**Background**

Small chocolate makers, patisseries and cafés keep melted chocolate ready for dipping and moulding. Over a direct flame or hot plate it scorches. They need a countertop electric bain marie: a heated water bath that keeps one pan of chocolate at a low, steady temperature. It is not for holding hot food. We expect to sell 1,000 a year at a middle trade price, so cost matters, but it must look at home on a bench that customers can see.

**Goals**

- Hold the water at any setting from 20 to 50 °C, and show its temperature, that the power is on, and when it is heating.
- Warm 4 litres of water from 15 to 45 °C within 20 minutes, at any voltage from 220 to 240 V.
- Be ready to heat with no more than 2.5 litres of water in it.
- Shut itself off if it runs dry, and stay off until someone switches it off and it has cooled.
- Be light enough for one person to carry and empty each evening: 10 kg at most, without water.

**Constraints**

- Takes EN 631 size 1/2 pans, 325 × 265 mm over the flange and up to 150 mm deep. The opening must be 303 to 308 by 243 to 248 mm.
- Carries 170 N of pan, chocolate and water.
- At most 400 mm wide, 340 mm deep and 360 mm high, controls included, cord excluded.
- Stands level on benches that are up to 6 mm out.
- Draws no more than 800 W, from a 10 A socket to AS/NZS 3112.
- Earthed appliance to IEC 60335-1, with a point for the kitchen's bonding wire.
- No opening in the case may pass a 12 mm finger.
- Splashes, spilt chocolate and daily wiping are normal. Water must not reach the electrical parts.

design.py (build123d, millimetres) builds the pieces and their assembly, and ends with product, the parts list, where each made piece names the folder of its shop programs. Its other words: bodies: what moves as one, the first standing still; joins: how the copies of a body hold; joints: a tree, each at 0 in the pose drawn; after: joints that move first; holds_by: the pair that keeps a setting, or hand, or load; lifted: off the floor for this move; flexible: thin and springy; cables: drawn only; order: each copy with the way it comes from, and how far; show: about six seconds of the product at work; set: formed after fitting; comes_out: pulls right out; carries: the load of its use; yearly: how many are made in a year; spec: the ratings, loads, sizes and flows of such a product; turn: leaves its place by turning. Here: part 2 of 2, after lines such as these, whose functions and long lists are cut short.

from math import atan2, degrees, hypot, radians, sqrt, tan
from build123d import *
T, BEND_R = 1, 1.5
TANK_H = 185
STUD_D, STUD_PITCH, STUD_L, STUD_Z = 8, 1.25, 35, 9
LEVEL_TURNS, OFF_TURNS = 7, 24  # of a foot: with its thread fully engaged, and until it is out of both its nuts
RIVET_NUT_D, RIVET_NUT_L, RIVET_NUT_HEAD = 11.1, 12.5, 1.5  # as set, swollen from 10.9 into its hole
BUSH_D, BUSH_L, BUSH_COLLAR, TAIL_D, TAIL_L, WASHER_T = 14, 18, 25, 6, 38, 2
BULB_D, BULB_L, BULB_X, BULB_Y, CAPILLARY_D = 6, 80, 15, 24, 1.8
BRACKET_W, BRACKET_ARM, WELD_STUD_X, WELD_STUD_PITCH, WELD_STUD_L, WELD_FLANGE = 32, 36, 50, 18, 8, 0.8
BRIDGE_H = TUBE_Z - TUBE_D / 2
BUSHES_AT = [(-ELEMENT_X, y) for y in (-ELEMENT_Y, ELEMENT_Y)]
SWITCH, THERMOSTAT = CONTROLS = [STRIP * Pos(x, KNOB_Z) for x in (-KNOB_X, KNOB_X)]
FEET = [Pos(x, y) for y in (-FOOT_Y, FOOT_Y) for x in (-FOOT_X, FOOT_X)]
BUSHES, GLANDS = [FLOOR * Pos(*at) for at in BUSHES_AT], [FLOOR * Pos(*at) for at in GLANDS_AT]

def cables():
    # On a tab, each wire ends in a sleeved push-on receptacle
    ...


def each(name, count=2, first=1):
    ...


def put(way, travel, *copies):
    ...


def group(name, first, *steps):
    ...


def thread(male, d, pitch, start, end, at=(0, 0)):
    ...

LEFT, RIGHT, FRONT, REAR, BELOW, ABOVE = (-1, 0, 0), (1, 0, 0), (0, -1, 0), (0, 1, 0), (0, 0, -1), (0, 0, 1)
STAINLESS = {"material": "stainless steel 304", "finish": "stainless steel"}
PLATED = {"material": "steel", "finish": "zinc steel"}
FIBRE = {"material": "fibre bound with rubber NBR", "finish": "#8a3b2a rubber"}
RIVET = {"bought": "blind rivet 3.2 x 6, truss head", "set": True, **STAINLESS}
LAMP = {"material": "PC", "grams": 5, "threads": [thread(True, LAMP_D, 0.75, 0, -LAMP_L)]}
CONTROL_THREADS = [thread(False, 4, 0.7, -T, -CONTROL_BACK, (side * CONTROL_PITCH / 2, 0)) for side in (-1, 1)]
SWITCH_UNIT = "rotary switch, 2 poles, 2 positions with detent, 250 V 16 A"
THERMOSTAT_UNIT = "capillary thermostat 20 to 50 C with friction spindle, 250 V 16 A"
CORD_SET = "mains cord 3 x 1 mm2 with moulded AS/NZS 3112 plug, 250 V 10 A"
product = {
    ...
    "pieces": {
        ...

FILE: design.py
        "Element": {"bought": "tubular immersion heating element 240 V 700 W", "grams": 260, **STAINLESS,
                    "threads": [thread(True, BUSH_D, 1.5, 0, -BUSH_L, at) for at in BUSHES_AT]},
        "Element seal": {"bought": "fibre sealing washer 14 x 25 x 1.6", **FIBRE},
        "Element washer": {"bought": "flat washer 16 x 30 x 2", **PLATED},
        "Element nut": {"bought": "ISO4032 M14x1.5"},  # ISO 8673 in this fine pitch

        # One bulb belongs to the thermostat and one to the thermometer, each sealed to its capillary
        "Sensor": {"bought": "liquid-filled phial 6 x 80, supplied on its capillary", "grams": 10, **STAINLESS},
        "Clip screw": {"bought": "ISO7045 M5x8", **STAINLESS},
        "Clinch nut": {"bought": "CLINCH M5", "material": "hardened stainless steel A286", "finish": "stainless steel"},
        "Nut M5": {"bought": "ISO4032 M5", **STAINLESS},
        "Nut M4": {"bought": "ISO4032 M4", **STAINLESS},
        "Thermal cutout": {"bought": "self-holding bimetal thermal cut-out 90 C, changing over to its own holding resistor, 250 V 10 A",
                           "finish": "black plastic", "grams": 6},
        "Weld stud": {"bought": "weld stud M4 x 8, ISO 13918 PT", **STAINLESS, "threads": [thread(True, 4, 0.7, -T, -WELD_STUD_L)]},
        "Earth stud": {"bought": "weld stud M5 x 8, ISO 13918 PT", **STAINLESS, "threads": [thread(True, 5, 0.8, -T, -WELD_STUD_L)]},
        "Square washer": {"bought": "square washer 12 x 12 x 2, hole 4", **STAINLESS},
        "Switch": {"bought": SWITCH_UNIT, "finish": "white plastic", "grams": 40, "threads": CONTROL_THREADS},
        "Switch spindle": {"bought": SWITCH_UNIT, **PLATED},
        "Thermostat": {"bought": THERMOSTAT_UNIT, "finish": "zinc steel", "grams": 70, "threads": CONTROL_THREADS},
        "Thermostat spindle": {"bought": THERMOSTAT_UNIT, **PLATED},
        "Control screw": {"bought": "ISO7380 M4x5", **PLATED},
        "Knob clip": {"bought": "knob clip, split compression ring 0.6 x 5 for an 8.5 mm hub, 8 mm free", "material": "spring steel", "finish": "zinc steel"},
        "Green lamp": {"bought": "neon pilot lamp, green, 240 V 0.3 W", "finish": "#4fb553 plastic", **LAMP},
        "Amber lamp": {"bought": "neon pilot lamp, amber, 240 V 0.3 W", "finish": "#c8571e plastic", **LAMP},
        "O-ring": {"bought": "ORING 8x1.5"},
        "Lamp nut": {"bought": "ISO4035 M8x0.75"},  # the lamp's own thin nut
        "Thermometer": {"bought": "slim capillary thermometer -35 to +65 C, clip-in", "material": "ABS", "finish": "#dcdcdc plastic", "grams": 35},
        "Terminal block": {"bought": "fused terminal block, 2 poles, 250 V 10 A, with a 5 x 20 fuse T 4 A",
                           "material": "porcelain", "finish": "white plastic", "grams": 40},
        "Block screw": {"bought": "ISO7045 M4x25", **STAINLESS},
        "Earth screw": {"bought": "ISO7045 M5x10", **STAINLESS},
        "Earth post": {"bought": "ISO7045 M5x20", **STAINLESS},
        "Lock washer": {"bought": "lock washer 3/16 in, internal teeth", **STAINLESS},
        "Earth lug": {"bought": "crimp ring terminal M5 for the earth wire", "material": "brass", "finish": "nickel"},
        "Cord clamp": {"bought": "strain-relief cord clamp grommet for a 7 mm cord", "material": "PA6", "finish": "dark grey plastic"},
        "Mains cord": {"bought": CORD_SET, "material": "rubber CR", "finish": "black rubber", "grams": 95},
        "Plug": {"bought": CORD_SET, "material": "PVC", "finish": "black plastic", "grams": 40},
        "Plug pin": {"bought": CORD_SET, "material": "brass", "finish": "nickel"},
        "Plug earth pin": {"bought": CORD_SET, "material": "brass", "finish": "nickel"},
        "Skirt rivet": RIVET,
        "Rivet": RIVET,
        "Cover screw": {"bought": "ISO7045 M5x8", **STAINLESS},
        "Rivet nut": {"bought": "knurled rivet nut M8, grip 0.5 to 3", "set": True, **PLATED,
                      "threads": [thread(False, STUD_D, STUD_PITCH, RIVET_NUT_L - STUD_D, RIVET_NUT_L)]},
        "Foot stud": {"bought": "ISO4017 M8x35"},
        "Foot nut": {"bought": "ISO4032 M8"},
    },
    "bodies": {
        "frame": ["Left side-1"],
        "switch knob": ["Knob-1", "Knob insert-1", "Knob clip-1", "Switch spindle-1"],
        "thermostat knob": ["Knob-2", "Knob insert-2", "Knob clip-2", "Thermostat spindle-1"],
        **{f"foot {k}": [f"Foot-{k}", f"Foot stud-{k}"] for k in (1, 2, 3, 4)},
        **{f"lock nut {k}": [f"Foot nut-{k}"] for k in (1, 2, 3, 4)},
    },
    "joins": [
        *[[copy, "Tank-1", "weld"] for copy in (*each("Tank end"), *each("Weld stud", 3), "Earth stud-1")],  # TIG seams and stud welds
        *[[f"{hand} side-1", copy, "weld"] for hand in ("Left", "Right") for copy in ("Back-1", f"{hand} post-1")],  # spot welds
        *[[foot, stud, "overmould"] for foot, stud in zip(each("Foot", 4), each("Foot stud", 4))],
        *[[nut, "Bottom cover-1", "stake"] for nut in each("Rivet nut", 4)],
        *[[nut, sheet, "press"] for first, sheet in ((1, "Left side-1"), (3, "Right side-1"), (5, "Left side-1"), (7, "Lower clip-1"))
          for nut in each("Clinch nut", first=first)],
        *[["Bulb clip-1", rod, "clamp"] for rod in (*each("Sensor"), "Element-1")],
        *[[f"Knob insert-{k}", copy, how] for k, control in enumerate(("Switch", "Thermostat"), 1)
          for copy, how in ((f"Knob-{k}", "glue"), (f"Knob clip-{k}", "clamp"), (f"{control} spindle-1", "press"))],
        ["Thermometer-1", "Control panel-1", "snap"],
        ["Cord clamp-1", "Left side-1", "snap"],
        ["Cord clamp-1", "Mains cord-1", "clamp"],
    ],
    "joints": [
        {"name": "power", "type": "hinge", "on": "frame", "moves": "switch knob", "at": SWITCH.position, "axis": REAR,
         "range": [0, 90], "holds_by": ["Switch-1", "Switch spindle-1"]},
        {"name": "temperature", "type": "hinge", "on": "frame", "moves": "thermostat knob", "at": THERMOSTAT.position, "axis": REAR,
         "range": [0, 270], "holds_by": ["Thermostat-1", "Thermostat spindle-1"]},
        # In levelling a foot jacks the product up; it is lifted by hand only to take a foot right off
        *[{"name": f"level {k}", "type": "screw", "on": "frame", "moves": f"foot {k}", "at": at.position, "axis": BELOW, "pitch": STUD_PITCH,
           "range": [0, OFF_TURNS * 360], "comes_out": True, "lifted": True, "holds_by": [f"Foot nut-{k}", f"Rivet nut-{k}"]}
          for k, at in enumerate(FEET, 1)],
        *[{"name": f"lock {k}", "type": "screw", "on": f"foot {k}", "moves": f"lock nut {k}", "at": at.position, "axis": ABOVE, "pitch": STUD_PITCH,
           "range": [0, LEVEL_TURNS * 360], "after": {f"level {k}": LEVEL_TURNS * 360}} for k, at in enumerate(FEET, 1)],
    ],
    "cables": cables(),
    "order": [
        {"put": ["Left side-1"]},
        put(ABOVE, 10, *each("Clinch nut")),

        put(RIGHT, 10, *each("Clinch nut", first=5)),
        put(RIGHT, 40, "Left post-1", "Back-1"),
        group("right side", ["Right side-1"], put(ABOVE, 10, *each("Clinch nut", first=3)), put(LEFT, 40, "Right post-1")),
        put(RIGHT, 40, "@right side"),
        put(FRONT, 60, "Control panel-1"),  # riveted in bare, while the body is empty
        put(RIGHT, 10, *each("Rivet")),
        put(LEFT, 10, *each("Rivet", first=3)),
        put(REAR, 40, "Switch-1", "Switch spindle-1", "Thermostat-1", "Thermostat spindle-1"),
        put(FRONT, 20, *each("Control screw", 4), *each("O-ring")),
        put(FRONT, 80, "Green lamp-1", "Amber lamp-1", "Thermometer-1"),
        put(REAR, 55, *each("Lamp nut")),
        *[group(f"knob {k}", [f"Knob-{k}"], put(REAR, 25, f"Knob insert-{k}"), put(REAR, 10, f"Knob clip-{k}")) for k in (1, 2)],
        put(FRONT, 25, "@knob 1", "@knob 2"),
        put(LEFT, 20, "Rating plate-1", "Lock washer-4"),
        put(LEFT, 30, *each("Rivet", first=5), "Earth screw-1", "Earth post-1", "Block screw-1"),
        put(RIGHT, 30, "Terminal block-1"),
        put(RIGHT, 40, "Nut M4-4"),
        *[put(RIGHT, 40, f"{name}-{k}") for k in (1, 2) for name in ("Earth lug", "Lock washer", "Nut M5")],
        # The clamp's two jaws are shut round the cord with pliers, not slid along it
        group("cord", ["Mains cord-1", "Plug-1", *each("Plug pin"), "Plug earth pin-1"], put(RIGHT, 30, "Cord clamp-1")),
        put(LEFT, 30, "@cord"),
        group("lower clip", ["Lower clip-1"], put(BELOW, 20, *each("Clinch nut", first=7))),
        group("tank", ["Tank-1"],
              put(LEFT, 30, "Tank end-1"),
              put(RIGHT, 30, "Tank end-2"),
              put(BELOW, 10, *each("Weld stud"), "Earth stud-1"),
              put(ABOVE, 200, "Weld stud-3"),
              put(ABOVE, 200, *each("Element seal"), *each("Gland seal"), "@lower clip"),
              put(ABOVE, 240, *each("Gland"), "Element-1"),
              put(BELOW, 60, *each("Element washer"), *each("Gland nut"), "Thermal cutout-1", "Earth lug-3"),
              put(BELOW, 60, *each("Element nut"), "Adapter-1", "Lock washer-3"),
              put(BELOW, 60, "Cutout bracket-1", "Nut M5-3"),
              *[put(BELOW, 60, *each(name)) for name in ("Square washer", "Nut M4")],
              *[put(ABOVE, 200, copy) for copy in ("Square washer-3", "Nut M4-3")]),
        put(ABOVE, 240, "@tank"),
        put(LEFT, 10, "Skirt rivet-1", "Skirt rivet-2"),  # as they set, they draw the skirt in to the wall
        put(RIGHT, 10, "Skirt rivet-3", "Skirt rivet-4"),
        # Each bulb comes up through its cap and its gland and is laid over; the cap hangs on the capillary until the gland is packed
        *[put(BELOW, 250, sensor) | {"turn": {"at": (at * Pos(Z=BRIDGE_H + BULB_D / 2)).position, "axis": REAR, "angle": 90}}
          for sensor, at in zip(each("Sensor"), GLANDS)],
        put(ABOVE, TANK_H, "Bulb clip-1"),
        put(ABOVE, TANK_H, *each("Clip screw")),
        *[put(BELOW, 20, *pair) for pair in (each("Follower"), each("Packing"), each("Follower", first=3))],
        put(BELOW, 100, *each("Gland cap")),
        group("cover", ["Bottom cover-1"], put(BELOW, 20, *each("Rivet nut", 4))),
        put(BELOW, 20, "@cover"),
        put(BELOW, 15, *each("Cover screw", 4)),
        # Each pad is moulded on its stud, not pushed on
        *[group(f"foot {k}", [f"Foot stud-{k}"], put(BELOW, 20, f"Foot-{k}"), put(ABOVE, 40, f"Foot nut-{k}")) for k in (1, 2, 3, 4)],
        put(BELOW, 30, *[f"@foot {k}" for k in (1, 2, 3, 4)]),
    ],
    "show": [{"move": {"power": 90}, "seconds": 1}, {"light": True, "seconds": 0.5},
             {"move": {"temperature": 270}, "seconds": 2.5}, {"move": {"temperature": 110}, "seconds": 2}],
    "carries": [{"on": ["Tank-1"], "newtons": 170}],  # a 150 deep pan full of chocolate, and the water round it
    # The element's temperature holds under water, and the height with the feet 5 out
    "spec": {"volts": 230, "watts": 643, "hot": {"Element-1": 100}, "size": [None, None, 318], "grams": 8600},
}
